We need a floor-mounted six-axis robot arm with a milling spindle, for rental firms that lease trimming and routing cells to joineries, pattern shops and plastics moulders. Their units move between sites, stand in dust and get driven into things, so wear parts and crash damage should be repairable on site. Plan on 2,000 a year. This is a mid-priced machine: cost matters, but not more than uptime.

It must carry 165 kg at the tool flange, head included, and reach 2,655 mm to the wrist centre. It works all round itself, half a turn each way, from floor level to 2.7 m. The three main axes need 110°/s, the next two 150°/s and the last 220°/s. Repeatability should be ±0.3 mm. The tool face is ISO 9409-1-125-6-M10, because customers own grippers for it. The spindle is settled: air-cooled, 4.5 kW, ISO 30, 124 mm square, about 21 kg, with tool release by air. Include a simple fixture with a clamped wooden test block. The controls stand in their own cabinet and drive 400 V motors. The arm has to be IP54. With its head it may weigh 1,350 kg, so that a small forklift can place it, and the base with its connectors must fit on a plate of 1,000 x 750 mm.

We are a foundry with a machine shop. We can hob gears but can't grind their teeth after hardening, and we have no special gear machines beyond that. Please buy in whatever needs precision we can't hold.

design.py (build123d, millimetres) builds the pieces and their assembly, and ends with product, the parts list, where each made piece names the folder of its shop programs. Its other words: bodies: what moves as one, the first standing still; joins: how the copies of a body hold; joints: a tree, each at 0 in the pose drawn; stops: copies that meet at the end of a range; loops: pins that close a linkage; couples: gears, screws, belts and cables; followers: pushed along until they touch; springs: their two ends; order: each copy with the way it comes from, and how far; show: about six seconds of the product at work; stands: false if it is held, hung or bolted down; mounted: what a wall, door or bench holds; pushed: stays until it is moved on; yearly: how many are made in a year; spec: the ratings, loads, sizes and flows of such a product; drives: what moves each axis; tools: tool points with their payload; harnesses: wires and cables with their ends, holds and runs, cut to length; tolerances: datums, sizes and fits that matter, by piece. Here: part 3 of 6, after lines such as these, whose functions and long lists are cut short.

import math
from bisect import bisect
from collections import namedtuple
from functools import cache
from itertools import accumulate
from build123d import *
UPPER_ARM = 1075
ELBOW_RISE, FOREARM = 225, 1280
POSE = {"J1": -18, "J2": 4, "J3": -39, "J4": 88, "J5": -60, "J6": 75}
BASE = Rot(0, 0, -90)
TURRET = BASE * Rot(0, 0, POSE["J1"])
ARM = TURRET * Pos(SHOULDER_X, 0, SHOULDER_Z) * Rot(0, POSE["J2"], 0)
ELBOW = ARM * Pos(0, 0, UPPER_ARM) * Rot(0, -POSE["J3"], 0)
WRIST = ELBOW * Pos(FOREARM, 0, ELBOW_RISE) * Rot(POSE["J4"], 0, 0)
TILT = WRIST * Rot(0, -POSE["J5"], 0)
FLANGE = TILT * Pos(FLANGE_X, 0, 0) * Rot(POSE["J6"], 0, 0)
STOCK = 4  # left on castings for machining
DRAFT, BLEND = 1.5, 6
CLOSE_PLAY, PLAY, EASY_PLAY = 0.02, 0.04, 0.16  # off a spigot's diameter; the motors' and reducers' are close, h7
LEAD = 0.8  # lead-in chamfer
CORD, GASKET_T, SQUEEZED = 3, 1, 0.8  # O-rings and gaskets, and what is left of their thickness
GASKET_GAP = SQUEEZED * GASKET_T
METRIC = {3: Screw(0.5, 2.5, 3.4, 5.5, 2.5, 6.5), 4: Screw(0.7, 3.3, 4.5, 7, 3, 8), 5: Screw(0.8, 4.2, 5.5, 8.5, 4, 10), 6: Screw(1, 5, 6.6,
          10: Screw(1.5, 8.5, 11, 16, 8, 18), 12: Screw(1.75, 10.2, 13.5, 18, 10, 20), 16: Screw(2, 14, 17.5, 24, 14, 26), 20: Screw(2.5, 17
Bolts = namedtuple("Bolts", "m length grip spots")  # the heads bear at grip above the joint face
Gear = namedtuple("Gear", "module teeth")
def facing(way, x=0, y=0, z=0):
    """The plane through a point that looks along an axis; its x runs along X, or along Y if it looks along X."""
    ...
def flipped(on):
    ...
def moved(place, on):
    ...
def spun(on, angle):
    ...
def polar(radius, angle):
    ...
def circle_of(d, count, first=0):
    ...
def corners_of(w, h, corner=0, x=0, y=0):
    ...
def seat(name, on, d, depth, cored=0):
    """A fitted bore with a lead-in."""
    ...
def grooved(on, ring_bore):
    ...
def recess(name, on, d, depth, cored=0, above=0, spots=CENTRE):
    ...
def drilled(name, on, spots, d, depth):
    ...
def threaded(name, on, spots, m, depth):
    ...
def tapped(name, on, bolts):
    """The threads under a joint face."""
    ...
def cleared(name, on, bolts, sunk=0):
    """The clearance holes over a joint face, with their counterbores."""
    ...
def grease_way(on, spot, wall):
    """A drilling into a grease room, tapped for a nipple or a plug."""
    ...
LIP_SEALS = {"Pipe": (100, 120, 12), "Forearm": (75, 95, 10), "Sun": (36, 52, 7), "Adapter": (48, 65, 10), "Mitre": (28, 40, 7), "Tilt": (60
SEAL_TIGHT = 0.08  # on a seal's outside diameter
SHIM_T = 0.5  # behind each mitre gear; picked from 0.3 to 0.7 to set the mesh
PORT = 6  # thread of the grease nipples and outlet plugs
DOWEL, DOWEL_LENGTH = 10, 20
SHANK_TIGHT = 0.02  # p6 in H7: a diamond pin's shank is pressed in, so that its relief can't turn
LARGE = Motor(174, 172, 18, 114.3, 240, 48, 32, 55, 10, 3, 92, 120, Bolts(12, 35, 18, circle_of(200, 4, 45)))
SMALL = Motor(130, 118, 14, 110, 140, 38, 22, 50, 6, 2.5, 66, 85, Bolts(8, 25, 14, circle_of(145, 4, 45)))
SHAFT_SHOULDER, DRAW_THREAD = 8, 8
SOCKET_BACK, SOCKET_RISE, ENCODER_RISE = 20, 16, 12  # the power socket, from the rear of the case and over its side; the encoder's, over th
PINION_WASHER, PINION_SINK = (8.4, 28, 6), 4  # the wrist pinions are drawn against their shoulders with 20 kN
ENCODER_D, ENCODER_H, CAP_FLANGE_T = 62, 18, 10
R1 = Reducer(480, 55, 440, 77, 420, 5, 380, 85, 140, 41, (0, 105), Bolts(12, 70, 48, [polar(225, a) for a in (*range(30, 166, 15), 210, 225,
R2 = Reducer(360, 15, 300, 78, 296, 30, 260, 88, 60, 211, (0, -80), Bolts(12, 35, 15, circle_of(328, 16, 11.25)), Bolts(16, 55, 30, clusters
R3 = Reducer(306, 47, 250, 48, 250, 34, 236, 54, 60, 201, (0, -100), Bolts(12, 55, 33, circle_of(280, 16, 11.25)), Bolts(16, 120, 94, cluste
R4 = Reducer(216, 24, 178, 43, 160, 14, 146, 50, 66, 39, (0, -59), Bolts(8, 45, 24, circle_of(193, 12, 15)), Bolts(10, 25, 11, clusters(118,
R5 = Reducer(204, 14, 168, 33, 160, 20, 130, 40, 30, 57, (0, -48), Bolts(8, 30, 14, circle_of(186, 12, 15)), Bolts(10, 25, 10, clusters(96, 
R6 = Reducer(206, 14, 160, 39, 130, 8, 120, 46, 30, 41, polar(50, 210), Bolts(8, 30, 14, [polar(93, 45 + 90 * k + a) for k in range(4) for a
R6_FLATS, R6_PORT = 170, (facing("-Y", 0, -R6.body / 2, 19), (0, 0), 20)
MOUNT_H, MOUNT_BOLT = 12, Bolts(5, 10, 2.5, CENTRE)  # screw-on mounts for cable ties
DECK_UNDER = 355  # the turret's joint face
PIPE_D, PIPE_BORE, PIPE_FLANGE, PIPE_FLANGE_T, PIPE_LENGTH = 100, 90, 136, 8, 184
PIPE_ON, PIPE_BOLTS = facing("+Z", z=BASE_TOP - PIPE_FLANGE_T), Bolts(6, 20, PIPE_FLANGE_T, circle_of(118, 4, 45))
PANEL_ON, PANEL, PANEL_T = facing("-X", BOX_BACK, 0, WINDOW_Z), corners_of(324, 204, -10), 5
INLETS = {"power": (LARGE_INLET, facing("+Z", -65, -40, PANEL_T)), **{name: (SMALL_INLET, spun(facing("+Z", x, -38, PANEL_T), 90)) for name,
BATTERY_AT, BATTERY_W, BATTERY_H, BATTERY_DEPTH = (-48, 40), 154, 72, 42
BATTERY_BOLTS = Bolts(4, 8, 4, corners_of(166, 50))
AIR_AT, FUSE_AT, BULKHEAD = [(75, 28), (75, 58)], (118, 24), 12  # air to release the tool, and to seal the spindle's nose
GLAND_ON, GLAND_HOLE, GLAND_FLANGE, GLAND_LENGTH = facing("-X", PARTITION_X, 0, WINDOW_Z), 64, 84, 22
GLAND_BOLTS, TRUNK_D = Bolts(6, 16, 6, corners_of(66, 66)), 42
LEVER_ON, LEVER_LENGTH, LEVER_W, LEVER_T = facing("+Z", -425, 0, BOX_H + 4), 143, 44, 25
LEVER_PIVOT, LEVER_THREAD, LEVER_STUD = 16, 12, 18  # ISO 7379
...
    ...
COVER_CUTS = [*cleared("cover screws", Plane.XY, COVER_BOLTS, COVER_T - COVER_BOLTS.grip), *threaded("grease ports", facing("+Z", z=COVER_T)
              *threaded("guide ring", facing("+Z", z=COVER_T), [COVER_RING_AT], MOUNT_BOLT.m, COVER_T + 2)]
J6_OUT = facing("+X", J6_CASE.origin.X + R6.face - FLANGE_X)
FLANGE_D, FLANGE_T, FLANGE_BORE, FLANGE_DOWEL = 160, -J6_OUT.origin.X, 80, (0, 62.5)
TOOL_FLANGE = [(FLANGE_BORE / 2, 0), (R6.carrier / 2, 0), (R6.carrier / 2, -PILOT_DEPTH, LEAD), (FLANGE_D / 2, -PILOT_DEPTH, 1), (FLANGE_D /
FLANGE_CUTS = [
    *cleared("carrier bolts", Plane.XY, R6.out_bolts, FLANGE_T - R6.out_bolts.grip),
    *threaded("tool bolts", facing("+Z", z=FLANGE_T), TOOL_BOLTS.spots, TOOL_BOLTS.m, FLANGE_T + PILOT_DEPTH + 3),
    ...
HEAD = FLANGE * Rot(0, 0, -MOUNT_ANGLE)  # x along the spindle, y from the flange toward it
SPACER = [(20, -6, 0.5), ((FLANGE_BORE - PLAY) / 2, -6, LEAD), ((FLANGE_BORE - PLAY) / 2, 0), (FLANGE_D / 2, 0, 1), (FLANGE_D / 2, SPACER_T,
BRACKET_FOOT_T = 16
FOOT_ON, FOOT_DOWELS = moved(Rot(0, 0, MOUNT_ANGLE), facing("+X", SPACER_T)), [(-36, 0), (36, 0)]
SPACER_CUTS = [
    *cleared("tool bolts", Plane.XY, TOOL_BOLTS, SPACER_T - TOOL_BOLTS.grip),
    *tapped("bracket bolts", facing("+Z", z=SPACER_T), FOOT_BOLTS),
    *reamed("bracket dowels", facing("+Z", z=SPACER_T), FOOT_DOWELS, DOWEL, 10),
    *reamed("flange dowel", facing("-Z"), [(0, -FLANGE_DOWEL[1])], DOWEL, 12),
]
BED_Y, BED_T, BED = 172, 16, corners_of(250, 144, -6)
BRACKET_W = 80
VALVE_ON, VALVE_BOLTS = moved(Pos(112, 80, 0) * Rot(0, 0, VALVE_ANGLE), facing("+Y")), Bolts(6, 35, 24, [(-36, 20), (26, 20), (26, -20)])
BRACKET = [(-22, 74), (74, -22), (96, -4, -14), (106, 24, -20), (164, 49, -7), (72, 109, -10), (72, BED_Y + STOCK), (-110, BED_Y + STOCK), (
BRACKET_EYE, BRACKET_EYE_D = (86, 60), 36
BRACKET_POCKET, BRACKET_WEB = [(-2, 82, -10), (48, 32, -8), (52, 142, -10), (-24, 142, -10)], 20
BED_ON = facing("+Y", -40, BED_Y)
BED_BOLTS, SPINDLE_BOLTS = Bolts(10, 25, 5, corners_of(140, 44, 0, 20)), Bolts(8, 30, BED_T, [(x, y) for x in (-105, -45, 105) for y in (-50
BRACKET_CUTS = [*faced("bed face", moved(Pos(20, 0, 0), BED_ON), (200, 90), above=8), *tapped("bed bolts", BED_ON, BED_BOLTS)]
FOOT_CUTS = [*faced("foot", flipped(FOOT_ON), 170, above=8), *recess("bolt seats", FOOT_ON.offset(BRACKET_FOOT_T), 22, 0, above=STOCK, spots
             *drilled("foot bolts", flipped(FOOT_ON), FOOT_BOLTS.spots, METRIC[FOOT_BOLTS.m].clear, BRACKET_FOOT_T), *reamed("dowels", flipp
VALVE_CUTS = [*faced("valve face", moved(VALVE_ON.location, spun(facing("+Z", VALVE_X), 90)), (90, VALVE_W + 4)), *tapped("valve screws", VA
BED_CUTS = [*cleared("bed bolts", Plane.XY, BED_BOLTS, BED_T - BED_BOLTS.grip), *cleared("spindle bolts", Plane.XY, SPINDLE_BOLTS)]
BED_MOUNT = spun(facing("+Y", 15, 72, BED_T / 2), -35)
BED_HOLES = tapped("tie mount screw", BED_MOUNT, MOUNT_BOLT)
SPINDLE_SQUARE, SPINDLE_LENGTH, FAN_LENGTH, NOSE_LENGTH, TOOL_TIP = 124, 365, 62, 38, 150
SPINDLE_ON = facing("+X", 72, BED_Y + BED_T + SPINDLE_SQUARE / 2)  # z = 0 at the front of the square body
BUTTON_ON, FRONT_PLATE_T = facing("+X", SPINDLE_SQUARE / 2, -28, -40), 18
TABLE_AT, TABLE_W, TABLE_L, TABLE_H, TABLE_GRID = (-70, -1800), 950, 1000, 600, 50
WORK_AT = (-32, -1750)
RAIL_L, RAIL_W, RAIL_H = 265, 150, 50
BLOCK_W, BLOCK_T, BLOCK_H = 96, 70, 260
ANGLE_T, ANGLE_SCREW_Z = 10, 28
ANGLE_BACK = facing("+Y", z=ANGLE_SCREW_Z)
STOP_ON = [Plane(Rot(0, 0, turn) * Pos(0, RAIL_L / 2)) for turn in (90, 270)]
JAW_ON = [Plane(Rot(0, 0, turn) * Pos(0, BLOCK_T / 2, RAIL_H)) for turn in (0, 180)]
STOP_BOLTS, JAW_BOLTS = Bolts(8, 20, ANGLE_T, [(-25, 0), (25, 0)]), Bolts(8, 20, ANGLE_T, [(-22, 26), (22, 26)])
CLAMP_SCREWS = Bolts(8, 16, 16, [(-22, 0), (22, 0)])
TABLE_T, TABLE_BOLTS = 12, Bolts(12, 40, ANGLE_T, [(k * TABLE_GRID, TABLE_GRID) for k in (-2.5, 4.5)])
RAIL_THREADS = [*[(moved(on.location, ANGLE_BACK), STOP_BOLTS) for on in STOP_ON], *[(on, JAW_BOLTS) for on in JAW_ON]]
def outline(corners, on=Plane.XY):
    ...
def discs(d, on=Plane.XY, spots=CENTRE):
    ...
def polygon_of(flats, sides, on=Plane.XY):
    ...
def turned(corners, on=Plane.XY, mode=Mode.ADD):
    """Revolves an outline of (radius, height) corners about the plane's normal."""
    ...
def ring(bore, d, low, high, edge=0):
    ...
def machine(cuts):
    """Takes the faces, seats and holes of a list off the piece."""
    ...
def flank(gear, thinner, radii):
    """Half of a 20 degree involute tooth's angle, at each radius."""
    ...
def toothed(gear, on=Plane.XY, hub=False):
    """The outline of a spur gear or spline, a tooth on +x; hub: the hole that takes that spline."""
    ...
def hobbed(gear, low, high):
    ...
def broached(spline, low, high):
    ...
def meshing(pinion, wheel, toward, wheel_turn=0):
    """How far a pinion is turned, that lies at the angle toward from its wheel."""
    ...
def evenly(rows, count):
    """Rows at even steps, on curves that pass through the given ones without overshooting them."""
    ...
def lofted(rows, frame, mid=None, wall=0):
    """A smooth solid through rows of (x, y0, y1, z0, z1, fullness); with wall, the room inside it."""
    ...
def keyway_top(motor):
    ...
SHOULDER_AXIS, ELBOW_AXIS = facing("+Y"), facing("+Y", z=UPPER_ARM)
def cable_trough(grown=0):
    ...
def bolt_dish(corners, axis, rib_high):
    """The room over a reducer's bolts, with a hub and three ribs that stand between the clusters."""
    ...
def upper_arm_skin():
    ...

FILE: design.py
@cache
def upper_arm_room():
    with BuildPart() as room:
        add(lofted(ARM_ROWS[ARM_ROOM_ROWS], ARM_FRAME, wall=ARM_WALL))
        add(cable_trough(ARM_WALL), mode=Mode.SUBTRACT)
        extrude(discs(388, SHOULDER_AXIS), 300, mode=Mode.SUBTRACT)
        extrude(discs(270, ELBOW_AXIS), 300, mode=Mode.SUBTRACT)
        turned(ELBOW_GALLERY, ELBOW_AXIS)
        extrude(discs(40, ARM_EYE_ON), -60, mode=Mode.SUBTRACT)
        extrude(outline(corners_of(300, 90, 0, 0, UPPER_ARM - ELBOW_LUG_R - 10), facing("-Y", y=ARM_PARTING + 4)), 50, mode=Mode.SUBTRACT)  # a thicker wall under the lug
        extrude(discs(CORE_HOLE_D, facing("+Y", CABLE_X, ARM_PARTING), [(0, -z) for z in CORE_HOLES]), 40)
    return room.part


def rod_slot():
    with BuildPart() as slot:
        extrude(outline(corners_of(130, ROD_SLOT_W, -6, -ROD_SLOT_FLOOR - 65, BALANCER_Y), moved(Rot(0, 180 - CRANK_ANGLE, 0), Plane.XY)), 150, both=True)
    return slot.part


def make_upper_arm():
    with BuildPart() as arm:
        add(upper_arm_skin())
        add(upper_arm_room(), mode=Mode.SUBTRACT)
        add(rod_slot(), mode=Mode.SUBTRACT)
        add(bolt_dish(SHOULDER_DISH, SHOULDER_AXIS, SHOULDER_RIB_H), mode=Mode.SUBTRACT)
        turned(ELBOW_POCKET, ELBOW_AXIS, Mode.SUBTRACT)
        machine(ARM_CUTS + ARM_HOLES)
    return arm.part


def make_arm_cover():
    with BuildPart() as cover:
        extrude(outline(corners_of(*ARM_COVER, -12)), ARM_COVER_T)
        machine(cleared("screws", Plane.XY, ARM_COVER_BOLTS))
    return cover.part


# ================================================================ Elbow and forearm
def cast_wall(corners, on, thick):
    with BuildPart() as wall:
        extrude(outline(corners, on), thick)
        fillet([edge for face in wall.faces().filter_by(on) for edge in face.edges()], BLEND)
    return wall.part


def flare_section(x, growth):
    inner, outer, top = ELBOW_WEB_Y[0] - growth / 2, ELBOW_WEB_Y[1] + growth, WEB_TOP + growth
    return outline([(inner, WEB_FLARE_FOOT), (outer, WEB_FLARE_FOOT), (outer, top, -BLEND - growth), (inner, top, -BLEND - growth / 2)], facing("+X", x))


@cache
def elbow_skin():
    with BuildPart() as skin:
        turned(ELBOW_DISC, spun(J3_CASE, 180))
        add(cast_wall(ELBOW_WEB, facing("-Y", y=ELBOW_WEB_Y[1]), ELBOW_WEB_Y[1] - ELBOW_WEB_Y[0]))
        fillet(skin.edges(Select.NEW), ELBOW_BLEND)
        add(cast_wall(ELBOW_GUSSET, facing("+X", ELBOW_GUSSET_X[0]), ELBOW_GUSSET_X[1] - ELBOW_GUSSET_X[0]))
        fillet([edge for edge in skin.edges(Select.NEW) if edge.center().Z < GUSSET_TOP - 1], ELBOW_BLEND)
        add(lofted(GEAR_CASE_ROWS, GEAR_CASE_FRAME, 0))
        fillet([edge for edge in skin.edges(Select.NEW) if edge.center().X > GEAR_CASE_ROWS[0][0] + 1], 8)
        extrude(outline(MOTOR_PLATE, facing("+X", MOTOR_PLATE_X - 3, 0, ELBOW_RISE)), MOTOR_PLATE_T + 3)
        loft([flare_section(*row) for row in WEB_FLARE])
        turned([(0, -32), (132, -28, -6), (132, 1.6), (90, 5.5), (0, 5.5)], FOREARM_ON)
        extrude(outline(corners_of(LARGE.square + 2, LARGE.square + 2, -14), J3_MOTOR), STOCK, both=True)  # motor pad
        for on in ELBOW_BUFFER_ON:  # buffer bosses
            loft([outline(corners_of(wide, ELBOW_BUFFER_D + 2, -6, -inward), on.offset(-back)) for wide, inward, back in ((60, 9, 0), (70, 14, 18), (70, 52, 70))], ruled=True)
        extrude(discs(64, SHELF_ON.offset(3)), -24)
    return skin.part


@cache
def gear_case_room():
    with BuildPart() as room:
        add(lofted(GEAR_CASE_ROWS, GEAR_CASE_FRAME, 0, GEAR_CASE_WALL))
        extrude(outline(corners_of(400, 400, 0, 0, 94), facing("+X", MOTOR_PLATE_X + MOTOR_PLATE_T, 0, ELBOW_RISE)), 110, mode=Mode.INTERSECT)
        extrude(discs(GEAR_CASE_MOUTH - 2 * STOCK, FOREARM_ON.offset(15)), -70)
        extrude(discs(TAIL_BOSS_D, TAIL_ON.offset(2)), -20, mode=Mode.SUBTRACT)
        for on in WRIST_MOTOR.values():
            turned([(0, -15), (51, -15), (51, 10), (34, MOTOR_PLATE_T - 2), (34, 80), (0, 80)], on)
    return room.part


@cache
def web_room():
    with BuildPart() as room:
        extrude(outline(WEB_ROOM, facing("-Y", y=ELBOW_WEB_Y[1] - WEB_WALL)), ELBOW_WEB_Y[1] - ELBOW_WEB_Y[0] - 2 * WEB_WALL)
        fillet([edge for face in room.faces().filter_by(Axis.Y) for edge in face.edges()], 5)
        turned(ELBOW_DISC, spun(J3_CASE, 180), Mode.SUBTRACT)
        for on, d in WEB_CORE_HOLES:
            extrude(discs(d, on), WEB_WALL + 5, both=True)
    return room.part


def make_elbow_housing():
    with BuildPart() as casting:
        add(elbow_skin())
        add(web_room(), mode=Mode.SUBTRACT)
        add(gear_case_room(), mode=Mode.SUBTRACT)
        turned(ELBOW_DISC_ROOM, J3_CASE, Mode.SUBTRACT)
        machine(ELBOW_CUTS + ELBOW_HOLES)
    return casting.part


def make_cable_shelf():
    with BuildPart() as shelf:
        extrude(outline(SHELF), SHELF_T)
        with BuildSketch():
            with Locations(*SHELF_TIES), GridLocations(22, 0, 2, 1):
                SlotOverall(16, 7, rotation=90)
        extrude(amount=SHELF_T, mode=Mode.SUBTRACT)
        machine(cleared("screws", Plane.XY, SHELF_BOLTS))
    return shelf.part


def make_wheel(axis):
    with BuildPart() as wheel:
        turned(WHEEL_OUTLINES[axis])
        hobbed(WHEELS[axis], 0, WHEEL_W)
        broached(SPLINES[axis], WHEEL_OUTLINES[axis][0][1], WHEEL_OUTLINES[axis][-1][1])
    return wheel.part


def shaft_outline(axis):
    """z = 0 at the rear shoulder. A neck behind each spline lets the hob run out."""
    shaft, spline = SHAFTS[axis], SPLINES[axis]
    end = [(shaft.bore / 2, shaft.neck + shaft.spline), (tip(spline), shaft.neck + shaft.spline, LEAD), (tip(spline), shaft.neck), (tip(spline) - 2.4 * spline.module, shaft.neck), (tip(spline) - 2.4 * spline.module, 0), (shaft.d / 2, 0)]
    return [(r, -z, *edge) for r, z, *edge in end] + [(r, shaft.front - shaft.rear + z, *edge) for r, z, *edge in end[::-1]]


def shaft_splines(axis):
    shaft = SHAFTS[axis]
    front = shaft.front - shaft.rear + shaft.neck
    return [(-shaft.neck - shaft.spline, -shaft.neck), (front, front + shaft.spline)]


def make_drive_shaft(axis):
    with BuildPart() as shaft:
        turned(shaft_outline(axis))
        for low, high in shaft_splines(axis):
            hobbed(SPLINES[axis], low, high)
    return shaft.part


@cache
def forearm_skin():
    with BuildPart() as skin:
        turned(FOREARM_SKIN)
        for on in HOLDER_ON:
            extrude(outline(corners_of(68, 32, -12), on.offset(-32)), 35, taper=5)
            fillet(skin.edges(Select.NEW), BLEND)
    return skin.part


def make_forearm():
    with BuildPart() as forearm:
        add(forearm_skin())
        for corners in (FOREARM_ROOM, *FOREARM_TURNING):
            turned(corners, mode=Mode.SUBTRACT)
        machine(FOREARM_CUTS)
    return forearm.part


# ================================================================ Wrist
def make_wrist_adapter():
    with BuildPart() as adapter:
        turned(ADAPTER)
        machine(ADAPTER_CUTS + ADAPTER_HOLES)
    return adapter.part


@cache
def wrist_body_skin():
    with BuildPart() as skin:
        turned(NECK, spun(NECK_ON, 90))
        turned(KNUCKLE, facing("+Y"))
        for on in PAD_ON:
            extrude(outline(corners_of(48, PAD_W + 8, -6, -1), on.offset(-20)), 20, taper=3)
    return skin.part


@cache
def wrist_body_room():
    with BuildPart() as room:
        turned(NECK_ROOM, spun(NECK_ON, 90))
        turned(KNUCKLE_ROOM, facing("+Y"))
    return room.part


def make_wrist_body():
    with BuildPart() as body:
        add(wrist_body_skin())
        add(wrist_body_room(), mode=Mode.SUBTRACT)
        machine(WRIST_BODY_CUTS + WRIST_BODY_HOLES)
    return body.part

def make_stop_pad():
    with BuildPart() as pad:
        extrude(outline([(-PAD_BACK, 0), (PAD_NOSE[0], 0), (PAD_NOSE[1], PAD_T), (-PAD_BACK, PAD_T)], Plane.XZ), PAD_W / 2, both=True)
        machine(cleared("screws", Plane.XY, PAD_BOLTS))
    return pad.part


def cone_distance(mitre):
    return mitre.module * mitre.teeth / math.sqrt(2)


def mitre_outline(mitre, hub):
    """The blank: toe, face cone and back cone, then the hub."""
    heel = cone_distance(mitre)
    toe = heel - mitre.face
    on_cone = lambda along, up: ((along + up) / math.sqrt(2), (along - up) / math.sqrt(2))
    return [(toe * math.sqrt(2) - hub[-1][1], hub[-1][1]), on_cone(toe, mitre.module * toe / heel), on_cone(heel, mitre.module), (heel * math.sqrt(2) - hub[0][1], hub[0][1]), *hub]


def mitre_flank(mitre):
    """Three points of a gap's side at the heel: across the gap, and up from the pitch cone."""
    heel = cone_distance(mitre)
    spur = Gear(mitre.module, mitre.teeth * math.sqrt(2))
    radii = [heel + up * mitre.module for up in (-1.2, 0, 1.2)]
    return [(y, x - heel) for r, half in zip(radii, flank(spur, MITRE_BACKLASH, radii)) for x, y in [polar(r, 180 / spur.teeth - half)]]


def make_mitre(mitre, hub):
    heel, side = cone_distance(mitre), mitre_flank(mitre)
    with BuildPart() as gap:
        for along in (heel - mitre.face - 2, heel + 2):
            with BuildSketch(Plane(Vector(1, 0, 1).normalized() * along, x_dir=(0, -1, 0), z_dir=(1, 0, 1))):
                with BuildLine():
                    right, left = [ThreePointArc(*[(way * x * along / heel, y * along / heel) for x, y in side]) for way in (1, -1)]
                    Line(right @ 0, left @ 0)
                    Line(right @ 1, left @ 1)
                make_face()
        loft(ruled=True)
    with BuildPart() as gear:
        turned(mitre_outline(mitre, MITRE_HUBS[hub]))
        with PolarLocations(0, mitre.teeth):
            add(gap.part, mode=Mode.SUBTRACT)
        if hub == "cross":
            low, high = [z for r, z, *_ in MITRE_HUBS[hub] if r == tip(SPLINES["J6"])]
            hobbed(SPLINES["J6"], low, high)
            machine(tapped("end screw", Plane.XY.offset(high), END_SCREW))
        else:
            broached(SPLINES["J5" if hub == "J5 pinion" else "J6"], MITRE_HUBS[hub][-1][1], 180)
    return gear.part


def make_transfer_gear():
    with BuildPart() as gear:
        turned(TRANSFER_GEAR)
        hobbed(TRANSFER, TRANSFER_Y, TRANSFER_Y + TRANSFER_W)
        broached(SPLINES["J6"], CROSS_LIP_Y, TRANSFER_Y + TRANSFER_W)
    return gear.part


def clip_groove(clip):
    turned(ring(*sorted((clip.groove, 2 * clip.d - clip.groove)), clip.z, clip.z + clip.slot), mode=Mode.SUBTRACT)


def make_idler_gear():
    with BuildPart() as gear:
        turned(IDLER)
        clip_groove(IDLER_CLIP)
        hobbed(TRANSFER, 0, TRANSFER_W)
    return gear.part


def make_idler_pin():
    with BuildPart() as pin:
        turned(IDLER_PIN)
        clip_groove(PIN_CLIP)
    return pin.part


def make_cartridge():
    with BuildPart() as cartridge:
        turned(CARTRIDGE)
        machine(cleared("screws", Plane.XY, CARTRIDGE_BOLTS))
    return cartridge.part


def yoke_section(y, half, flank_r, front_r):
    lean = abs(y - TILT_PARTING) * math.tan(math.radians(TILT_DRAFT))
    nose, front, half = YOKE_NOSE + lean / math.cos(math.radians(YOKE_SLANT)), YOKE_FRONT - lean, half - lean
    shoulder = nose + half * math.tan(math.radians(YOKE_SLANT))
    return outline([(nose, 0, -40), (shoulder, -half, -flank_r), (front, -half, -front_r), (front, half, -front_r), (shoulder, half, -flank_r)], facing("+Y", y=y))


@cache
def tilt_skin():
    parting, case = facing("+Y", y=TILT_PARTING), [(min(x, 0) or YOKE_FRONT - 1, z, r) for x, z, r in CASE_OUTLINE]
    with BuildPart() as yoke:
        loft([yoke_section(*row) for row in evenly(YOKE_LEG, 10)])
        turned(KNUCKLE_WAY, spun(facing("+Y"), 180), Mode.SUBTRACT)
        fillet([edge for edge in yoke.edges(Select.NEW) if edge.center().Y > LEG_ON.origin.Y], BLEND)
        loft([yoke_section(*row) for row in YOKE_SHOULDER])
    with BuildPart() as skin:
        extrude(outline(case, parting), CASE_INNER - TILT_PARTING, taper=TILT_DRAFT)  # gear case
        fillet(skin.edges().group_by(Axis.Y)[0], 5)
        extrude(outline(case, parting), CASE_FACE + 3 - TILT_PARTING, taper=TILT_DRAFT)
        add(yoke.part)
        extrude(outline(CASE_POCKET, flipped(COVER_ON.offset(3))), CASE_FACE + 2 - CASE_FLOOR, taper=2, mode=Mode.SUBTRACT)
        turned([(0, -10), (34, -10), (33, 0), (34, 24), (0, 24)], parting, Mode.SUBTRACT)
    return skin.part


MITRE_ROOM = [(0, -50), (29, -50, -3), (29, 20), (0, 20)]


def make_tilt_housing():
    with BuildPart() as casting:
        add(tilt_skin())
        turned(MITRE_ROOM, J6_CASE, Mode.SUBTRACT)
        machine(TILT_CUTS + TILT_HOLES)
    return casting.part


def side_plate_outline():
    """Round about J5, and drawn in toward the leg."""
    x, y = polar(SIDE_PLATE_R, 90 - SIDE_PLATE_LEAN)
    front = J6_CASE.origin.X
    nose = y - (front - x) * math.tan(math.radians(SIDE_PLATE_LEAN))
    with BuildSketch() as sketch:
        Circle(SIDE_PLATE_R)
        add(outline([(x, -y), (front, -nose, -SIDE_PLATE_CORNER), (front, nose, -SIDE_PLATE_CORNER), (x, y)]))
    return sketch.sketch


@cache
def side_plate_skin():
    with BuildPart() as skin:
        extrude(Pos(0, 0, -3) * side_plate_outline(), SIDE_PLATE_T + 3, dir=(0, 0, 1), taper=DRAFT)
        fillet(skin.edges().group_by(Axis.Z)[-1], SIDE_PLATE_ROUND)
        with BuildPart(mode=Mode.SUBTRACT) as dish:
            extrude(outline(SIDE_PLATE_DISH, facing("-Z", z=SIDE_PLATE_T + 1)), SIDE_PLATE_DISH_T + 1, taper=20)
            fillet(dish.edges().group_by(Axis.Z)[0], 5)
        fillet(skin.faces().sort_by(Axis.Z)[-1].inner_wires().edges(), 3)
    return skin.part


def make_side_plate():
    with BuildPart() as plate:
        add(side_plate_skin())
        machine(SIDE_PLATE_CUTS)
    return plate.part


def make_wrist_cover():
    with BuildPart() as cover:
        extrude(outline(CASE_OUTLINE), COVER_T)
        fillet(cover.edges().group_by(Axis.Z)[-1], COVER_ROUND)
        machine(COVER_CUTS)
    return cover.part


def make_tool_flange():
    with BuildPart() as flange:
        turned(TOOL_FLANGE)
        machine(FLANGE_CUTS)
    return flange.part


# ================================================================ Milling head
def make_tool_spacer():
    with BuildPart() as spacer:
        turned(SPACER)
        machine(SPACER_CUTS)
    return spacer.part


@cache
def spindle_bracket_skin():
    with BuildPart() as skin:
        extrude(outline(BRACKET), BRACKET_W / 2, taper=DRAFT)
        turned([(0, 0), (BRACKET_EYE_D / 2, 0), (BRACKET_EYE_D / 2 + 2, BRACKET_W / 2), (0, BRACKET_W / 2)], facing("+Z", *BRACKET_EYE), Mode.SUBTRACT)
        extrude(outline(BRACKET_POCKET, Plane.XY.offset(BRACKET_WEB / 2)), BRACKET_W / 2, taper=-3, mode=Mode.SUBTRACT)
        fillet([edge for edge in skin.edges().filter_by(Plane.XY) if edge.center().Z > 1], 3)
        mirror(about=Plane.XY)
        foot, rim, back = extrude(discs(FLANGE_D, FOOT_ON), 30, both=True, mode=Mode.PRIVATE), FLANGE_D / 2 + 1, BRACKET_FOOT_T
        wedge = outline([(-rim, -2), (0, -4), (rim, -2), (rim, back + 2), (0, back + 4), (-rim, back + 2)], moved(FOOT_ON.location, Plane.YZ))
        add(foot & extrude(wedge, FLANGE_D, both=True, mode=Mode.PRIVATE))
    return skin.part


def make_spindle_bracket():
    with BuildPart() as bracket:
        add(spindle_bracket_skin())
        machine(BRACKET_CUTS + FOOT_CUTS + VALVE_CUTS)
    return bracket.part


def make_spindle_bed():
    with BuildPart() as bed:
        extrude(outline(BED), BED_T)
        machine(BED_CUTS + BED_HOLES)
    return bed.part


# ================================================================ Bought units
def motor_back(motor):
    return facing("-Z", z=-motor.length)


def cap_bore(motor):
    return 0.66 * motor.square - 10


def cap_bolts(motor):
    return Bolts(4, 16, CAP_FLANGE_T, circle_of(motor.body - 16, 4, 45))


def power_socket(motor):
    return Plane((motor.square / 2 + SOCKET_RISE, 0, SOCKET_BACK - motor.length), x_dir=(0, 0, 1), z_dir=(1, 0, 0))


def encoder_socket(motor):
    return Plane((0.33 * motor.square + ENCODER_RISE, 0, 15 - motor.length - motor.cap), x_dir=(0, 0, 1), z_dir=(1, 0, 0))


POWER_PLUG, ENCODER_PLUG = (23, 28, 28, 46), (12, 16, 30, 32)  # thread, body, height of the outlet, reach


def make_motor_case(motor):
    with BuildPart() as case:
        extrude(outline(corners_of(motor.square, motor.square, -0.07 * motor.square)), -motor.flange)
        extrude(polygon_of(motor.body, 8), -motor.length)
        turned(ring(0, motor.pilot - CLOSE_PLAY, -1, 5, 0.5))
        extrude(outline(corners_of(36, 36, -4), power_socket(motor).offset(-11)), -13)
        extrude(discs(POWER_PLUG[0], power_socket(motor)), -12)
        for z in (-0.22 * motor.length, -0.7 * motor.length):  # seams of the end shields
            extrude(discs(2 * motor.square, Plane.XY.offset(z)) - polygon_of(motor.body - 2, 8, Plane.XY.offset(z)), 1, dir=(0, 0, 1), mode=Mode.SUBTRACT)
        turned(ring(0, motor.square - 20, 10 - motor.length, -30), mode=Mode.SUBTRACT)
        turned(ring(0, motor.shaft + 8.06, -motor.length, 5), mode=Mode.SUBTRACT)
        machine(grooved(Plane.XY, round(motor.pilot) + 7))
        machine(cleared("bolt holes", facing("-Z"), motor.bolts) + drilled("cap threads", motor_back(motor), cap_bolts(motor).spots, cap_bolts(motor).m, 8))
    return case.part


def make_motor_stator(motor):
    with BuildPart() as stator:
        turned(ring(motor.rotor + 2, motor.square - 20, 58 - motor.length, -44))
        turned(ring(motor.rotor + 8, motor.square - 32, 46 - motor.length, -32, -5))
    return stator.part


def make_motor_brake(motor):
    with BuildPart() as brake:
        turned(ring(motor.shaft + 12, motor.square - 20, 10 - motor.length, 43 - motor.length))
        turned(ring(0, motor.rotor + 24, 32.8 - motor.length, 38.2 - motor.length), mode=Mode.SUBTRACT)
    return brake.part


def make_motor_encoder(motor):
    with BuildPart() as encoder:  # a closed can with the code disc and its reader
        turned([(6.05, 0), (ENCODER_D / 2, 0), (ENCODER_D / 2, ENCODER_H, 1), (0, ENCODER_H), (0, 15.5), (6.05, 15.5)], motor_back(motor))
    return encoder.part


def make_motor_cap(motor):
    back = motor_back(motor)
    with BuildPart() as cap:
        extrude(polygon_of(motor.body - 4, 8, back), CAP_FLANGE_T, taper=8)
        extrude(polygon_of(0.66 * motor.square + 6, 8, back), motor.cap, taper=6)
        fillet(cap.edges().group_by(Axis.Z)[0], 3)
        extrude(discs(ENCODER_PLUG[0], encoder_socket(motor)), -ENCODER_RISE - 2)
        wall = cap_bore(motor) / 2
        rib = extrude(outline([(wall, CAP_FLANGE_T - 1), (motor.body / 2 - 5, CAP_FLANGE_T - 1), (wall, motor.cap - 2)], Plane.XZ), 1.2, both=True, mode=Mode.PRIVATE)
        with Locations(back), PolarLocations(0, 4, 45), GridLocations(0, 16, 1, 2):  # a rib on either side of each screw
            add(rib)
        extrude(discs(cap_bore(motor), back), motor.cap - 3, mode=Mode.SUBTRACT)
        machine(cleared("screws", back, cap_bolts(motor)) + grooved(flipped(back), motor.cap_ring))
    return cap.part


def make_motor_rotor(motor):
    with BuildPart() as rotor:
        turned(ring(0, motor.shaft + 8, 1 - motor.length, SHAFT_SHOULDER))
        turned(ring(0, motor.shaft - 0.01, 0, motor.shaft_end, 0.5))
        turned(ring(0, motor.rotor, 58 - motor.length, -44))  # magnets
        turned(ring(0, motor.rotor + 20, 33 - motor.length, 38 - motor.length))  # brake disc
        turned(ring(0, 12, -motor.length - 15, 0))  # encoder stub
        with BuildSketch(Plane.YZ):
            with Locations((0, (SHAFT_SHOULDER + motor.shaft_end) / 2)):
                SlotOverall(36, motor.key - 0.02, rotation=90)
        extrude(amount=motor.shaft / 2 + motor.key_rise)  # parallel key DIN 6885
        turned(ring(0, DRAW_THREAD, motor.shaft_end - 24, motor.shaft_end), mode=Mode.SUBTRACT)
    return rotor.part


def make_plug(thread, body, high, reach):
    with BuildPart() as plug:
        turned(ring(0, body, -9, high + body / 2, 2))
        turned([(0, 0), (body / 2 - 1, 0), (body / 2 - 1, reach - 10), (body / 2 - 3, reach), (0, reach)], facing("+X", z=high))
        turned(ring(0, thread, -9, 0), mode=Mode.SUBTRACT)
    return plug.part


def main_bearing_rows(unit, gap=0):
    return [ring(unit.carrier - 8 - gap, unit.carrier + 6 + gap, z - 5 - gap / 2, z + 5 + gap / 2, 2.5) for z in (7, unit.body_t - 10)]


def make_reducer_case(unit):
    with BuildPart() as case:
        turned(ring(0, unit.flange, 0, unit.flange_t, 1))
        if unit is R6:
            extrude(outline(corners_of(R6_FLATS, R6_FLATS)), unit.flange_t, mode=Mode.INTERSECT)
        turned(ring(0, unit.body, 1, unit.body_t, 0.5))
        turned(ring(0, unit.spigot - CLOSE_PLAY, -unit.spigot_t, 2, LEAD))
        turned(ring(0, unit.carrier + 0.06, -unit.spigot_t, unit.body_t), mode=Mode.SUBTRACT)
        for row in main_bearing_rows(unit):
            turned(row, mode=Mode.SUBTRACT)
        machine(grooved(facing("-Z"), unit.spigot + 5))
        if unit is R1:
            extrude(discs(unit.case_bolts.m, facing("-Z"), unit.case_bolts.spots), -30, mode=Mode.SUBTRACT)
        else:
            machine(cleared("case bolts", Plane.XY, unit.case_bolts, unit.flange_t - unit.case_bolts.grip))
        if unit is R6:
            machine(grease_way(*R6_PORT))
    return case.part


def make_main_bearing(unit):
    with BuildPart() as row:
        turned(main_bearing_rows(unit)[0])
    return row.part


def make_reducer_carrier(unit, ring_bore=0):
    out = Plane.XY.offset(unit.face)
    with BuildPart() as carrier:
        turned(ring(unit.bore, unit.carrier - PLAY, -unit.spigot_t, unit.face, LEAD))
        for row in main_bearing_rows(unit, 0.1):
            turned(row, mode=Mode.SUBTRACT)
        if unit is R1:
            machine(cleared("base bolts", flipped(out), unit.out_bolts, unit.out_bolts.m) + drilled("dowel", flipped(out).offset(10), [unit.dowel], DOWEL, 10))
        else:
            machine(drilled("threads", out, unit.out_bolts.spots, unit.out_bolts.m, 2 * unit.out_bolts.m) + drilled("dowel", out, [unit.dowel], DOWEL, 10))
        if ring_bore:
            machine(grooved(out, ring_bore))
        if unit in (R5, R6):
            turned(ring(0, unit.bore + 10.1, 19.95, 28.05), mode=Mode.SUBTRACT)
            machine(drilled("grease ways", out, circle_of(50, 3), 6, unit.face + unit.spigot_t) + recess("gear room", out, 60, 8))
        if unit is R6:
            turned(ring(0, 64, unit.face - 4, unit.face - 1))  # seal cap
    return carrier.part


INPUT_END = 36
SUN_TOP = DECK_UNDER - SUN_ON.origin.Z
SLEEVE_END, SUN_FRONT = -60, 30


def make_j1_sun():
    with BuildPart() as sun:
        turned(ring(SUN_BORE, SUN_D, SUN_TOP, 10, 0.5))
        turned(ring(SUN_BORE, R1.bore - 0.06, 0, 66))
        extrude(discs(SUN_BOLTS.m, Plane.XY.offset(SUN_TOP), SUN_BOLTS.spots), 16, mode=Mode.SUBTRACT)
    return sun.part


def make_input_gear():
    """z = 0 on the motor's flange."""
    with BuildPart() as gear:
        turned([(LARGE.shaft / 2, SHAFT_SHOULDER, 0.5), (25, SHAFT_SHOULDER, 1), (25, 70), (R2.bore / 2 - 0.5, 75), (R2.bore / 2 - 0.5, MOTOR_GAP + INPUT_END, 1), (4.5, MOTOR_GAP + INPUT_END), (4.5, LARGE.shaft_end + 1), (LARGE.shaft / 2, LARGE.shaft_end + 1)])
        Box(keyway_top(LARGE), LARGE.key, LARGE.shaft_end, align=(Align.MIN, Align.CENTER, Align.MIN), mode=Mode.SUBTRACT)
    return gear.part


def make_j4_sun():
    _, seal_d, seal_w = LIP_SEALS["Sun"]
    with BuildPart() as sun:
        turned(ring(2 * minor(SPLINES["J4"]), LIP_SEALS["Forearm"][0], SLEEVE_END, -R4.spigot_t - 0.1, 1))
        broached(SPLINES["J4"], SLEEVE_END, SLEEVE_END + 44)
        turned(ring(seal_d - 8, R4.bore - 0.06, SLEEVE_END + 44, SUN_FRONT))
        machine(seat("seal seat", Plane.XY.offset(SUN_FRONT), seal_d, seal_w))
    return sun.part


def make_input_shaft(hub, case_at):
    """The splined stub that carries a crown mitre; z from the mitre's apex."""
    toe, back = MITRE_HUBS[hub][-1][1], MITRE_HUBS[hub][1][1] + SHIM_T
    with BuildPart() as shaft:
        extrude(toothed(SPLINES["J6"], Plane.XY.offset(toe + 0.5)), back - toe - 0.5, dir=(0, 0, 1))
        turned(ring(0, R5.bore - 0.06, back, case_at + 28))
        turned(ring(0, R5.bore + 10, case_at + 20, case_at + 28))  # sun wheel
        turned(ring(0, END_SCREW.m, toe, toe + 18), mode=Mode.SUBTRACT)
    return shaft.part


def bearing_track(bore, d, width, gap):
    land = bore / 2 + 0.15 * (d - bore) + gap
    return [(land, 0.3 * width), (land + 0.08 * (d - bore), width / 2), (land, 0.7 * width)]


def make_inner_ring(bore, d, width):
    track = bearing_track(bore, d, width, 0)
    with BuildPart() as inner:
        turned([(bore / 2, 0, 0.3), (track[0][0], 0), *track, (track[0][0], width), (bore / 2, width, 0.3)])
    return inner.part


def make_outer_ring(bore, d, width):
    track, lip = bearing_track(bore, d, width, 0.04), d / 2 - 0.15 * (d - bore)
    with BuildPart() as outer:
        turned([(d / 2, 0, 0.3), (lip, 0), (lip, 0.6), (track[0][0], 0.6), *track, (track[0][0], width - 0.6), (lip, width - 0.6), (lip, width), (d / 2, width, 0.3)])
    return outer.part


def make_needle_bearing(bore, d, width):
    return make_round(bore + PLAY, d, width, 0.3)


def make_lip_seal(bore, d, width):
    rim = (d + SEAL_TIGHT) / 2
    with BuildPart() as seal:
        turned([(bore / 2 + 1, 0), (rim, 0), (rim, width), (d / 2 - 2, width), (d / 2 - 2, 2), (bore / 2 + 3, 2), (bore / 2 + 3, width - 1), (bore / 2, width - 1), (bore / 2, width - 3)])
    return seal.part


def make_o_ring(bore):
    with BuildPart() as o_ring:
        Torus((bore + CORD) / 2, CORD / 2)
    return o_ring.part


@cache
def make_screw(m, length):
    with BuildPart() as screw:
        turned([(0, -length), (m / 2, -length, 0.5), (m / 2, 0), (METRIC[m].head / 2, 0), (METRIC[m].head / 2, m, m / 10), (0, m)])
        extrude(polygon_of(METRIC[m].key, 6, Plane.XY.offset(m)), -0.55 * m, mode=Mode.SUBTRACT)
    return screw.part


def make_round(bore, d, length, edge=0):
    """A washer or a dowel."""
    with BuildPart() as part:
        turned(ring(bore, d, 0, length, edge))
    return part.part


def make_nut(m, high, collar=0):
    with BuildPart() as nut:
        extrude(polygon_of(1.5 * m, 6), high)
        if collar:
            turned([(0, high), (0.7 * m, high), (0.6 * m, high + collar), (0, high + collar)])
        turned(ring(0, m, 0, high + collar), mode=Mode.SUBTRACT)
    return nut.part


def make_set_screw(m, length):
    with BuildPart() as screw:
        turned(ring(0, m, -length, 0, 0.6))
        extrude(polygon_of(m / 2, 6), -m / 2, mode=Mode.SUBTRACT)
    return screw.part


def make_circlip(clip):
    """As it lies in its groove; out is 1 on a shaft and -1 in a bore."""
    out = math.copysign(1, clip.d - clip.groove)
    band = lambda wide: discs(clip.groove + wide * (out + 1)) - discs(clip.groove + wide * (out - 1))
    eyes = [(side * (clip.gap / 2 + clip.hole), -math.sqrt((clip.groove + out * clip.lug) ** 2 / 4 - (clip.gap / 2 + clip.hole) ** 2)) for side in (-1, 1)]
    with BuildPart() as circlip:
        with BuildSketch():
            add(band(clip.lug))
            Rectangle(clip.gap + 4 * clip.hole, clip.d, align=(Align.CENTER, Align.MAX), mode=Mode.INTERSECT)
            add(band(clip.wide))
            Rectangle(clip.gap, clip.d, align=(Align.CENTER, Align.MAX), mode=Mode.SUBTRACT)
            add(discs(clip.hole, spots=eyes), mode=Mode.SUBTRACT)
        extrude(amount=clip.t)
    return circlip.part


def make_buffer(d):
    with BuildPart() as buffer:
        turned([(0, -14), (BUFFER_STUD / 2, -14), (BUFFER_STUD / 2, 0), (d / 2, 0), (d / 2, BUFFER_H, -3), (0, BUFFER_H)])
    return buffer.part


def make_grease_nipple():
    with BuildPart() as nipple:
        turned([(0, -5.5), (PORT / 2, -5.5), (PORT / 2, 4), (2, 6), (3.25, 8), (2, 10.5), (0, 10.5)])
        extrude(polygon_of(7, 6), 3)
    return nipple.part


def make_tie_mount():
    with BuildPart() as mount:
        extrude(outline(corners_of(16, 18, -3)), MOUNT_H)
        extrude(outline(corners_of(13, 2.5, 0, 0, MOUNT_H - 3), Plane.YZ), 10, both=True, mode=Mode.SUBTRACT)
        machine(cleared("screw", Plane.XY, MOUNT_BOLT, MOUNT_H - MOUNT_BOLT.grip))
    return mount.part


def make_diamond_pin():
    """Clocks a piece that sits on a spigot. Its upper half is relieved along Y, toward the spigot, so that their distance needn't be close."""
    r, half, land, play = DOWEL / 2, DOWEL_LENGTH / 2, 1.6, 0.06
    with BuildPart() as pin:
        turned([(0, -half), (r + SHANK_TIGHT / 2, -half, 0.5), (r + SHANK_TIGHT / 2, 0), (r - play / 2, 0), (r - play / 2, half, 0.5), (0, half)])
        extrude(discs(2 * DOWEL) - outline([(r, -land / 2), (r, land / 2), (0, r - 1), (-r, land / 2), (-r, -land / 2), (0, 1 - r)]), half, dir=(0, 0, 1), mode=Mode.SUBTRACT)
    return pin.part


def make_guide_ring():
    with BuildPart() as guide:
        turned([(0, -7), (MOUNT_BOLT.m / 2, -7), (MOUNT_BOLT.m / 2, 0), (8, 0), (8, 2), (3, 5), (0, 5)])
        with Locations(facing("+Y", z=31)):
            Torus(26, 4)
    return guide.part


AIR_SPIGOT, FUSE_BODY = 18, 30


def make_air_inlet():
    with BuildPart() as fitting:
        turned(ring(0, BULKHEAD, -AIR_SPIGOT, 24, 0.5))
        extrude(polygon_of(19, 6), 8)
        turned(ring(0, 5.5, -AIR_SPIGOT, 24), mode=Mode.SUBTRACT)
    return fitting.part


def make_fuse_holder():
    with BuildPart() as holder:  # the fuse lies under its cap
        turned([(0, -FUSE_BODY), (5, -FUSE_BODY), (5, -14), (BULKHEAD / 2, -14, 0.5), (BULKHEAD / 2, 0), (8, 0), (8, 3), (6.5, 3), (6.5, 12, 1), (0, 12)])
    return holder.part


def make_inlet(size):
    with BuildPart() as inlet:
        extrude(outline(corners_of(*size.flange, -4)), size.bolts.grip)
        extrude(outline(corners_of(size.flange[0] - 20, 42, -4)), 28)
        extrude(outline(corners_of(size.cutout[0] - 2, size.cutout[1] - 2, -3)), -10)
        machine(cleared("screws", Plane.XY, size.bolts))
    return inlet.part


def make_trunk_gland():
    with BuildPart() as gland:
        extrude(outline(corners_of(GLAND_FLANGE, GLAND_FLANGE, -8)), GLAND_BOLTS.grip)
        turned(ring(0, GLAND_HOLE - 4, -GLAND_LENGTH, 2, 1))
        extrude(discs(TRUNK_D), GLAND_LENGTH, both=True, mode=Mode.SUBTRACT)
        machine(cleared("screws", Plane.XY, GLAND_BOLTS))
    return gland.part


def make_pipe_boot():
    with BuildPart() as boot:  # z = 0 on the pipe's end
        turned([(PIPE_BORE / 2 - 5, -14), (PIPE_BORE / 2, -14, 1), (PIPE_BORE / 2, 0), (PIPE_D / 2 + 2, 0), (PIPE_D / 2 + 2, 3, 1), (TRUNK_D / 2 + 1, 7), (TRUNK_D / 2 + 1, 5), (PIPE_BORE / 2 - 5, 2)])
    return boot.part


def make_lever_screw():
    top = LEVER_T + END_PLAY
    with BuildPart() as screw:
        turned([(0, -LEVER_STUD), (LEVER_THREAD / 2, -LEVER_STUD, 1), (LEVER_THREAD / 2, 0), ((LEVER_PIVOT - PLAY) / 2, 0), ((LEVER_PIVOT - PLAY) / 2, top), (12, top), (12, top + 11, 1), (0, top + 11)])
        extrude(polygon_of(8, 6, Plane.XY.offset(top + 11)), -6, mode=Mode.SUBTRACT)
    return screw.part


CELL_D, CELL_LENGTH, CELL_PITCH, CELL_BAY = 34.2, 61.5, 34.25, 66.5  # size D to IEC 60086
CELL_POST = 10.45  # the last turn of each contact spring grips a post
CELL_ON = [facing(way, (k - 1.5) * CELL_PITCH, side * CELL_BAY / 2, BATTERY_BOLTS.grip + CELL_D / 2) for k, (way, side) in enumerate(2 * [("+Y", -1), ("-Y", 1)])]


def make_battery_box():
    with BuildPart() as box:
        extrude(outline(corners_of(BATTERY_W + 24, BATTERY_H, -5)), BATTERY_BOLTS.grip)
        extrude(outline(corners_of(BATTERY_W, BATTERY_H, -5)), BATTERY_DEPTH)
        extrude(outline(corners_of(4 * CELL_PITCH, CELL_BAY), Plane.XY.offset(BATTERY_BOLTS.grip)), BATTERY_DEPTH, mode=Mode.SUBTRACT)
        extrude(discs(16), -8)
        for on in CELL_ON:
            extrude(discs(CELL_POST, on), 2)
        machine(cleared("screws", Plane.XY, BATTERY_BOLTS) + drilled("lid threads", Plane.XY.offset(BATTERY_DEPTH), BATTERY_LID_BOLTS.spots, BATTERY_LID_BOLTS.m, 10))
    return box.part


BATTERY_LID_BOLTS = Bolts(3, 10, 3, [(-72.5, 0), (72.5, 0)])


def make_battery_lid():
    with BuildPart() as lid:
        extrude(outline(corners_of(BATTERY_W, BATTERY_H, -5)), BATTERY_LID_BOLTS.grip)
        extrude(outline(corners_of(4 * CELL_PITCH - 2, 20)), BATTERY_BOLTS.grip + CELL_PITCH - BATTERY_DEPTH)
        machine(cleared("screws", Plane.XY, BATTERY_LID_BOLTS))
    return lid.part


def make_hose_holder():
    with BuildPart() as half:
        extrude(outline(corners_of(HOLDER_W, HOLDER_H, -3, 0, HOLDER_H / 2), Plane.XZ), HOLDER_T / 2, both=True)
        extrude(discs(HOLDER_BORE, Plane.XZ, [(0, HOLDER_H)]), HOLDER_T, both=True, mode=Mode.SUBTRACT)
        machine(cleared("screws", facing("-Z", z=HOLDER_H), HOLDER_BOLTS._replace(grip=HOLDER_H - 6), 6))
    return half.part


def spindle_section(z, less=0):
    return outline(corners_of(SPINDLE_SQUARE - less, SPINDLE_SQUARE - less, 5), Plane.XY.offset(z))


SPINDLE_FOOT = Plane((-SPINDLE_SQUARE / 2, 0, BED_ON.origin.X - SPINDLE_ON.origin.X), x_dir=(0, 0, 1), z_dir=(-1, 0, 0))


def make_spindle_body():
    with BuildPart() as body:
        extrude(spindle_section(0), -SPINDLE_LENGTH)
        for x, y in circle_of(SPINDLE_SQUARE, 4)[::3]:  # cooling grooves
            extrude(discs(4, spots=[(x - k * y * 0.7, y + k * x * 0.7) for k in (-1, 1)]), -SPINDLE_LENGTH, mode=Mode.SUBTRACT)
        extrude(spindle_section(-FRONT_PLATE_T, -2) - spindle_section(-FRONT_PLATE_T, 2), 1, dir=(0, 0, 1), mode=Mode.SUBTRACT)  # seam of the front plate
        turned(ring(0, 90, 20 - SPINDLE_LENGTH, 0), mode=Mode.SUBTRACT)
        machine(drilled("foot threads", SPINDLE_FOOT, SPINDLE_BOLTS.spots, SPINDLE_BOLTS.m, 18))
    return body.part


def make_spindle_button():
    with BuildPart() as button:
        turned([(0, 0), (12, 0), (12, 3, 1), (9, 3), (9, 6, -2), (0, 6)])
    return button.part


def make_spindle_nose():
    with BuildPart() as nose:
        turned([(22.53, 0), (60, 0), (60, 14, 3), (44, 20), (40, NOSE_LENGTH, 2), (22.53, NOSE_LENGTH)])
    return nose.part


def make_spindle_fan():
    with BuildPart() as cowl:
        loft([spindle_section(-SPINDLE_LENGTH), spindle_section(-SPINDLE_LENGTH - FAN_LENGTH, 10)])
        for d in (30, 54, 78):  # grille
            turned(ring(d, d + 14, -SPINDLE_LENGTH - FAN_LENGTH, -SPINDLE_LENGTH - 20), mode=Mode.SUBTRACT)
    return cowl.part


TERMINAL_BOX = (84, 54, -250, -50)  # width, height, rear, front


def make_spindle_terminals():
    wide, high, rear, front = TERMINAL_BOX
    with BuildPart() as box:
        extrude(outline(corners_of(wide, high, -5, 10, (SPINDLE_SQUARE + high) / 2), Plane.XY.offset(rear)), front - rear)
    return box.part


LEADS_D, SUPPLY_D, TIE_Z = 14, 8.5, (-302, -343)  # the ties hold the thin leads on top of the spindle, and its supply cable on the side
LEADS_AT, SUPPLY_AT = (12, -(SPINDLE_SQUARE + LEADS_D) / 2), ((SPINDLE_SQUARE + SUPPLY_D) / 2, -28)


def make_spindle_tie():
    """A cable tie, drawn tight round the spindle and its leads."""
    half, x, y = SPINDLE_SQUARE / 2, LEADS_AT[0], SUPPLY_AT[1]
    over = lambda d: [(-0.8 * d, 0), (-0.35 * d, d), (0.35 * d, d), (0.8 * d, 0)]
    inside = [(-half, -half, 5), *[(x + aside, -half - up) for aside, up in over(LEADS_D)], (half, -half, 5), *[(half + up, y + aside) for aside, up in over(SUPPLY_D)], (half, half, 5), (-half, half, 5)]
    with BuildPart() as band:
        with BuildSketch():
            add(outline(inside))
            offset(amount=1.6)
            add(outline(corners_of(10, 8, 0, 12 - half, -half - 4)))  # head
            add(outline(corners_of(1.6, 45, 0, 12 - half, -half - 23)))  # tail
            add(outline(inside), mode=Mode.SUBTRACT)
        extrude(amount=3.8, both=True)
    return band.part


def make_spindle_shaft():
    with BuildPart() as shaft:
        turned([(0, 25 - SPINDLE_LENGTH), (40, 25 - SPINDLE_LENGTH), (40, -0.1), (22.5, -0.1), (22.5, NOSE_LENGTH + 0.1), (27, NOSE_LENGTH + 0.1), (27, NOSE_LENGTH + 6), (15.9, NOSE_LENGTH + 6), (8.9, NOSE_LENGTH - 42), (8.9, NOSE_LENGTH - 68), (0, NOSE_LENGTH - 68)])
    return shaft.part


def make_tool_holder():
    """ISO 30 taper, 7:24, with a pull stud and an ER25 collet; z = 0 at the gauge line."""
    with BuildPart() as holder:
        turned([(0, -72), (6.5, -72, 1), (6.5, -67), (4.5, -66), (4.5, -48), (8.9, -48), (15.9, 0), (15.9, 2), (25, 2, 1), (25, 18, 1), (16, 18), (16, 38), (21, 38, 2), (21, 60, 3), (6, 60), (6, 25), (0, 25)])
    return holder.part


CUTTER_FROM = NOSE_LENGTH + 31

def make_cutter():
    with BuildPart() as cutter:
        turned([(0, 0), (6, 0), (6, TOOL_TIP - CUTTER_FROM, -5), (0, TOOL_TIP - CUTTER_FROM)])
    return cutter.part


# ================================================================ Fixture and work
def make_table():
    top = Plane.XY.offset(TABLE_H)
    with BuildPart() as table:
        extrude(outline(corners_of(TABLE_W, TABLE_L, -6), top), -100)
        extrude(outline(corners_of(TABLE_W - 24, TABLE_L - 24), top.offset(-TABLE_T)), -100, mode=Mode.SUBTRACT)
        extrude(discs(70, spots=corners_of(TABLE_W - 150, TABLE_L - 150)), TABLE_H - TABLE_T)  # legs
        extrude(discs(120, spots=corners_of(TABLE_W - 150, TABLE_L - 150)), 12)
        with BuildSketch(top):
            with GridLocations(TABLE_GRID, TABLE_GRID, TABLE_W // TABLE_GRID - 1, TABLE_L // TABLE_GRID - 1):
                Circle(8)
        extrude(amount=-TABLE_T, mode=Mode.SUBTRACT)
    return table.part


def make_fixture_rail():
    with BuildPart() as rail:
        with BuildSketch(Plane.YZ):
            RectangleRounded(RAIL_W, RAIL_H, 3, align=(Align.CENTER, Align.MIN))
            with Locations(*[(side * RAIL_W / 2, z) for side in (-1, 1) for z in (RAIL_H / 3, 2 * RAIL_H / 3)], (-RAIL_W / 3, RAIL_H), (RAIL_W / 3, RAIL_H)):
                Rectangle(10, 6, mode=Mode.SUBTRACT)
        extrude(amount=RAIL_L / 2, both=True)
        machine([cut for on, bolts in RAIL_THREADS for cut in tapped("angle screws", on, bolts)])
    return rail.part


def angle_section(foot, leg):
    return outline([(0, 0), (foot, 0), (foot, ANGLE_T, 2), (ANGLE_T, ANGLE_T, -6), (ANGLE_T, leg, 2), (0, leg)], Plane.YZ)


def make_rail_stop():
    with BuildPart() as stop:
        extrude(angle_section(72, 45), 45, both=True)
        with BuildSketch(), Locations((0, 42.5)):
            SlotCenterToCenter(TABLE_GRID / 2, METRIC[TABLE_BOLTS.m].clear, rotation=90)
        extrude(amount=ANGLE_T, mode=Mode.SUBTRACT)
        machine(cleared("rail screws", ANGLE_BACK, STOP_BOLTS))
    return stop.part


def make_work_jaw():
    with BuildPart() as jaw:
        extrude(angle_section(38, 38), 38, both=True)
        extrude(outline([(1, 1), (36, 1), (36, ANGLE_T), (ANGLE_T, 36), (1, 36)], Plane.YZ), 4, both=True)
        machine(cleared("rail screws", Plane.XY, JAW_BOLTS) + threaded("clamp screws", ANGLE_BACK.offset(ANGLE_T), CLAMP_SCREWS.spots, CLAMP_SCREWS.m, ANGLE_T))
    return jaw.part


def make_work_block():
    half = BLOCK_W / 2
    with BuildPart() as block:
        extrude(outline([(-half, 0), (half, 0), (half, BLOCK_H), (-5, BLOCK_H), (-half + 6, BLOCK_H - 50, -60), (-half, BLOCK_H - 150)], Plane.XZ), BLOCK_T / 2, both=True)
    return block.part


# ================================================================ Places
def at(frame, on=Plane.XY, turn=0, spot=(0, 0), up=0):
    return frame * on.location * Pos(*spot, up) * Rot(0, 0, turn)


def point(place, x=0, y=0, z=0):
    return [round(v, 4) for v in (place * Pos(x, y, z)).position]


def way(place, x=0, y=0, z=1):
    return [round(v, 7) for v in ((place * Pos(x, y, z)).position - place.position).normalized()]


def ports(frame, *grease_ways):
    return [at(frame, on, spot=spot) for on, spot, _ in grease_ways]


def on_shafts(x):
    """A place on the forearm's axis, x from J3."""
    return at(WRIST, facing("+X", x - FOREARM))


MAIN_AXES, WRIST_AXES = ("J1", "J2", "J3"), ("J4", "J5", "J6")
MOTOR = {axis: LARGE if axis in MAIN_AXES else SMALL for axis in POSE}
MOTOR_SEAT = {"J1": at(TURRET, J1_MOTOR), "J2": at(TURRET, J2_MOTOR), "J3": at(ELBOW, J3_MOTOR), **{axis: at(ELBOW, on) for axis, on in WRIST_MOTOR.items()}}
ROTOR_TURN = {"J1": -meshing(J1_PINION, J1_WHEEL, -90), "J2": 0, "J3": 0, **{axis: meshing(WRIST_PINION, WHEELS[axis], MOTOR_ANGLE[axis], POSE["J4"]) for axis in WRIST_AXES}}
MOTOR_AT = {axis: place * Rot(0, 0, SOCKET_ANGLE[axis]) for axis, place in MOTOR_SEAT.items()}
ROTOR_AT = {axis: place * Rot(0, 0, ROTOR_TURN[axis]) for axis, place in MOTOR_SEAT.items()}
ENCODER_TOP = {axis: at(place, motor_back(MOTOR[axis]), up=ENCODER_H) for axis, place in MOTOR_AT.items()}
PLUG_TURN = {"J1": 0, "J2": 270, "J3": 90, "J4": 270, "J5": 180, "J6": 220}
POWER_PLUG_AT = {axis: at(place, power_socket(MOTOR[axis]), PLUG_TURN[axis]) for axis, place in MOTOR_AT.items()}
ENCODER_PLUG_AT = {axis: at(place, encoder_socket(MOTOR[axis]), {**PLUG_TURN, "J1": 300}[axis]) for axis, place in MOTOR_AT.items()}
PINION_END = {axis: SHAFT_SHOULDER + length - PINION_SINK * (axis in WRIST_AXES) for axis, length in {"J1": J1_PINION_LENGTH, **PINION_LENGTH}.items()}
REDUCER = {"J1": R1, "J2": R2, "J3": R3, "J4": R4, "J5": R5, "J6": R6}
CASE_AT = {"J1": at(TURRET, facing("-Z", z=DECK_UNDER)), "J2": at(TURRET, J2_CASE), "J3": at(ELBOW, J3_CASE), "J4": at(ELBOW, J4_CASE), "J5": at(WRIST, J5_CASE), "J6": at(TILT, J6_CASE)}
OUT_AT = {"J1": at(BASE, flipped(J1_SEAT)), "J2": at(ARM, J2_OUT), "J3": at(ARM, J3_OUT), "J4": at(WRIST, J4_OUT), "J5": at(TILT, J5_OUT), "J6": at(FLANGE, J6_OUT)}
CARRIER_AT = {axis: place * Pos(0, 0, -REDUCER[axis].face) for axis, place in OUT_AT.items()}
PANEL_AT, COVER_AT = at(BASE, PANEL_ON, up=GASKET_GAP), at(TILT, COVER_ON, up=GASKET_GAP)
INLET_AT = {name: at(PANEL_AT, on) for name, (_, on) in INLETS.items()}
SMALL_INLET_AT = [INLET_AT["spindle"], INLET_AT["signal"]]
BATTERY = at(PANEL_AT, spot=BATTERY_AT, up=PANEL_T)
TUBE = at(ELBOW, FOREARM_ON)
LID_AT = at(BALANCER, CAN_MOUTH)
SPRING_AT = at(BALANCER, up=SPRING_FOOT)
SADDLE_AT = [at(TURRET, on) for on in TURRET_SADDLE_SEATS] + [at(ARM, on) for on in ARM_SADDLE_SEATS]
HALF_TOOTH = 180 / SMALL_MITRE.teeth
J5_PINION_AT, J6_PINION_AT = at(WRIST, facing("-X"), 180), at(WRIST, facing("-X"))
J5_CROWN_AT = at(WRIST, facing("-Y"), 180 + 180 / LARGE_MITRE.teeth)
CROSS_TURN = 180 + HALF_TOOTH + POSE["J5"]  # as the tilt housing sees it
CROSS_AT, COUNTER_AT = [at(TILT, facing("+Y", x), CROSS_TURN) for x in (0, COUNTER_X)]
IDLER_AT = at(TILT, facing("+Y", IDLER_X, TRANSFER_Y), meshing(TRANSFER, TRANSFER, 0, CROSS_TURN))
J6_CROWN_AT = at(TILT, facing("+X", COUNTER_X), -POSE["J5"])
SPACER_AT, BED_AT, SPINDLE, VALVE_AT = at(FLANGE, facing("+X")), at(HEAD, BED_ON), at(HEAD, SPINDLE_ON), at(HEAD, VALVE_ON)
MOUNT_AT = [at(frame, on) for frame, seats in ((TURRET, TURRET_MOUNTS), (ELBOW, ELBOW_MOUNTS), (OUT_AT["J4"], ADAPTER_MOUNTS), (BED_AT, [BED_MOUNT])) for on in seats]
RING_AT = [at(ARM, ARM_RING_ON), at(ELBOW, GUIDE_RING_ON), at(COVER_AT, turn=100, spot=COVER_RING_AT, up=COVER_T)]
WORK = Pos(*WORK_AT, TABLE_H)
STOP_BACKS, JAW_BACKS = [[at(at(WORK, on), ANGLE_BACK) for on in pair] for pair in (STOP_ON, JAW_ON)]
UNDER_TABLE = [at(Pos(*TABLE_AT), facing("-Z", *spot, TABLE_H - TABLE_T)) for spot in TABLE_BOLTS.spots]
NIPPLES = {"turret": ports(TURRET, *TURRET_PORTS[:2]) + [at(TURRET, on, up=NIPPLE_Z) for on in TRUNNION_ON], "upper arm": [at(ARM, ROD_PIN_ON, up=NIPPLE_Z)], "balancer": ports(at(LID_AT, up=LID_T), GUIDE_PORT),
           "forearm": ports(ELBOW, *ELBOW_PORTS[:2]), "tilt": ports(at(TILT, LEG_ON), SIDE_PLATE_PORT)}
GREASE_PLUGS = {"turret": ports(TURRET, TURRET_PORTS[2]), "upper arm": ports(ARM, *ARM_PORTS), "forearm": ports(ELBOW, ELBOW_PORTS[2]) + ports(TUBE, FOREARM_PORT), "wrist": ports(OUT_AT["J4"], ADAPTER_PORT) + ports(WRIST, KNUCKLE_PORT),
                "tilt": [at(COVER_AT, spot=spot, up=COVER_T) for spot in COVER_PORTS] + ports(TILT, TILT_PORT) + ports(CASE_AT["J6"], R6_PORT)}
NIPPLE_AT, GREASE_PLUG_AT = [[place for places in links.values() for place in places] for links in (NIPPLES, GREASE_PLUGS)]
SEAL_AT = {"Pipe": at(TURRET, facing("-Z", z=PAD_TOP)), "Forearm": at(TUBE, up=FOREARM_SEAL_Z), "Sun": on_shafts(J4_CASE.origin.X + SUN_FRONT - LIP_SEALS["Sun"][2]), "Adapter": at(OUT_AT["J4"], up=ADAPTER_SEAL_Z),
           "Mitre": at(J5_PINION_AT, facing("-Z", z=MITRE_SEAL_Z)), "Tilt": at(TILT, facing("+Y", y=TILT_SEAL_Y))}
SHIMS = {"J5 mitre shim": (50, 56, at(J5_PINION_AT, up=52 - SHIM_T)), "J6 mitre shim": (30, 34, at(J6_PINION_AT, up=36 - SHIM_T)),
         "Gear shim": (20, 26, *[at(place, up=MITRE_HUBS[hub][1][1]) for place, hub in ((J5_CROWN_AT, "J5 crown"), (J6_CROWN_AT, "J6 crown"), (CROSS_AT, "cross"), (COUNTER_AT, "cross"))])}
FACE_RING_AT = {"Pipe": at(BASE, PIPE_ON), **{f"{axis} carrier": OUT_AT[axis] for axis in (*MAIN_AXES, "J4", "J5")}, "Forearm": TUBE, "Neck": at(WRIST, flipped(NECK_ON))}
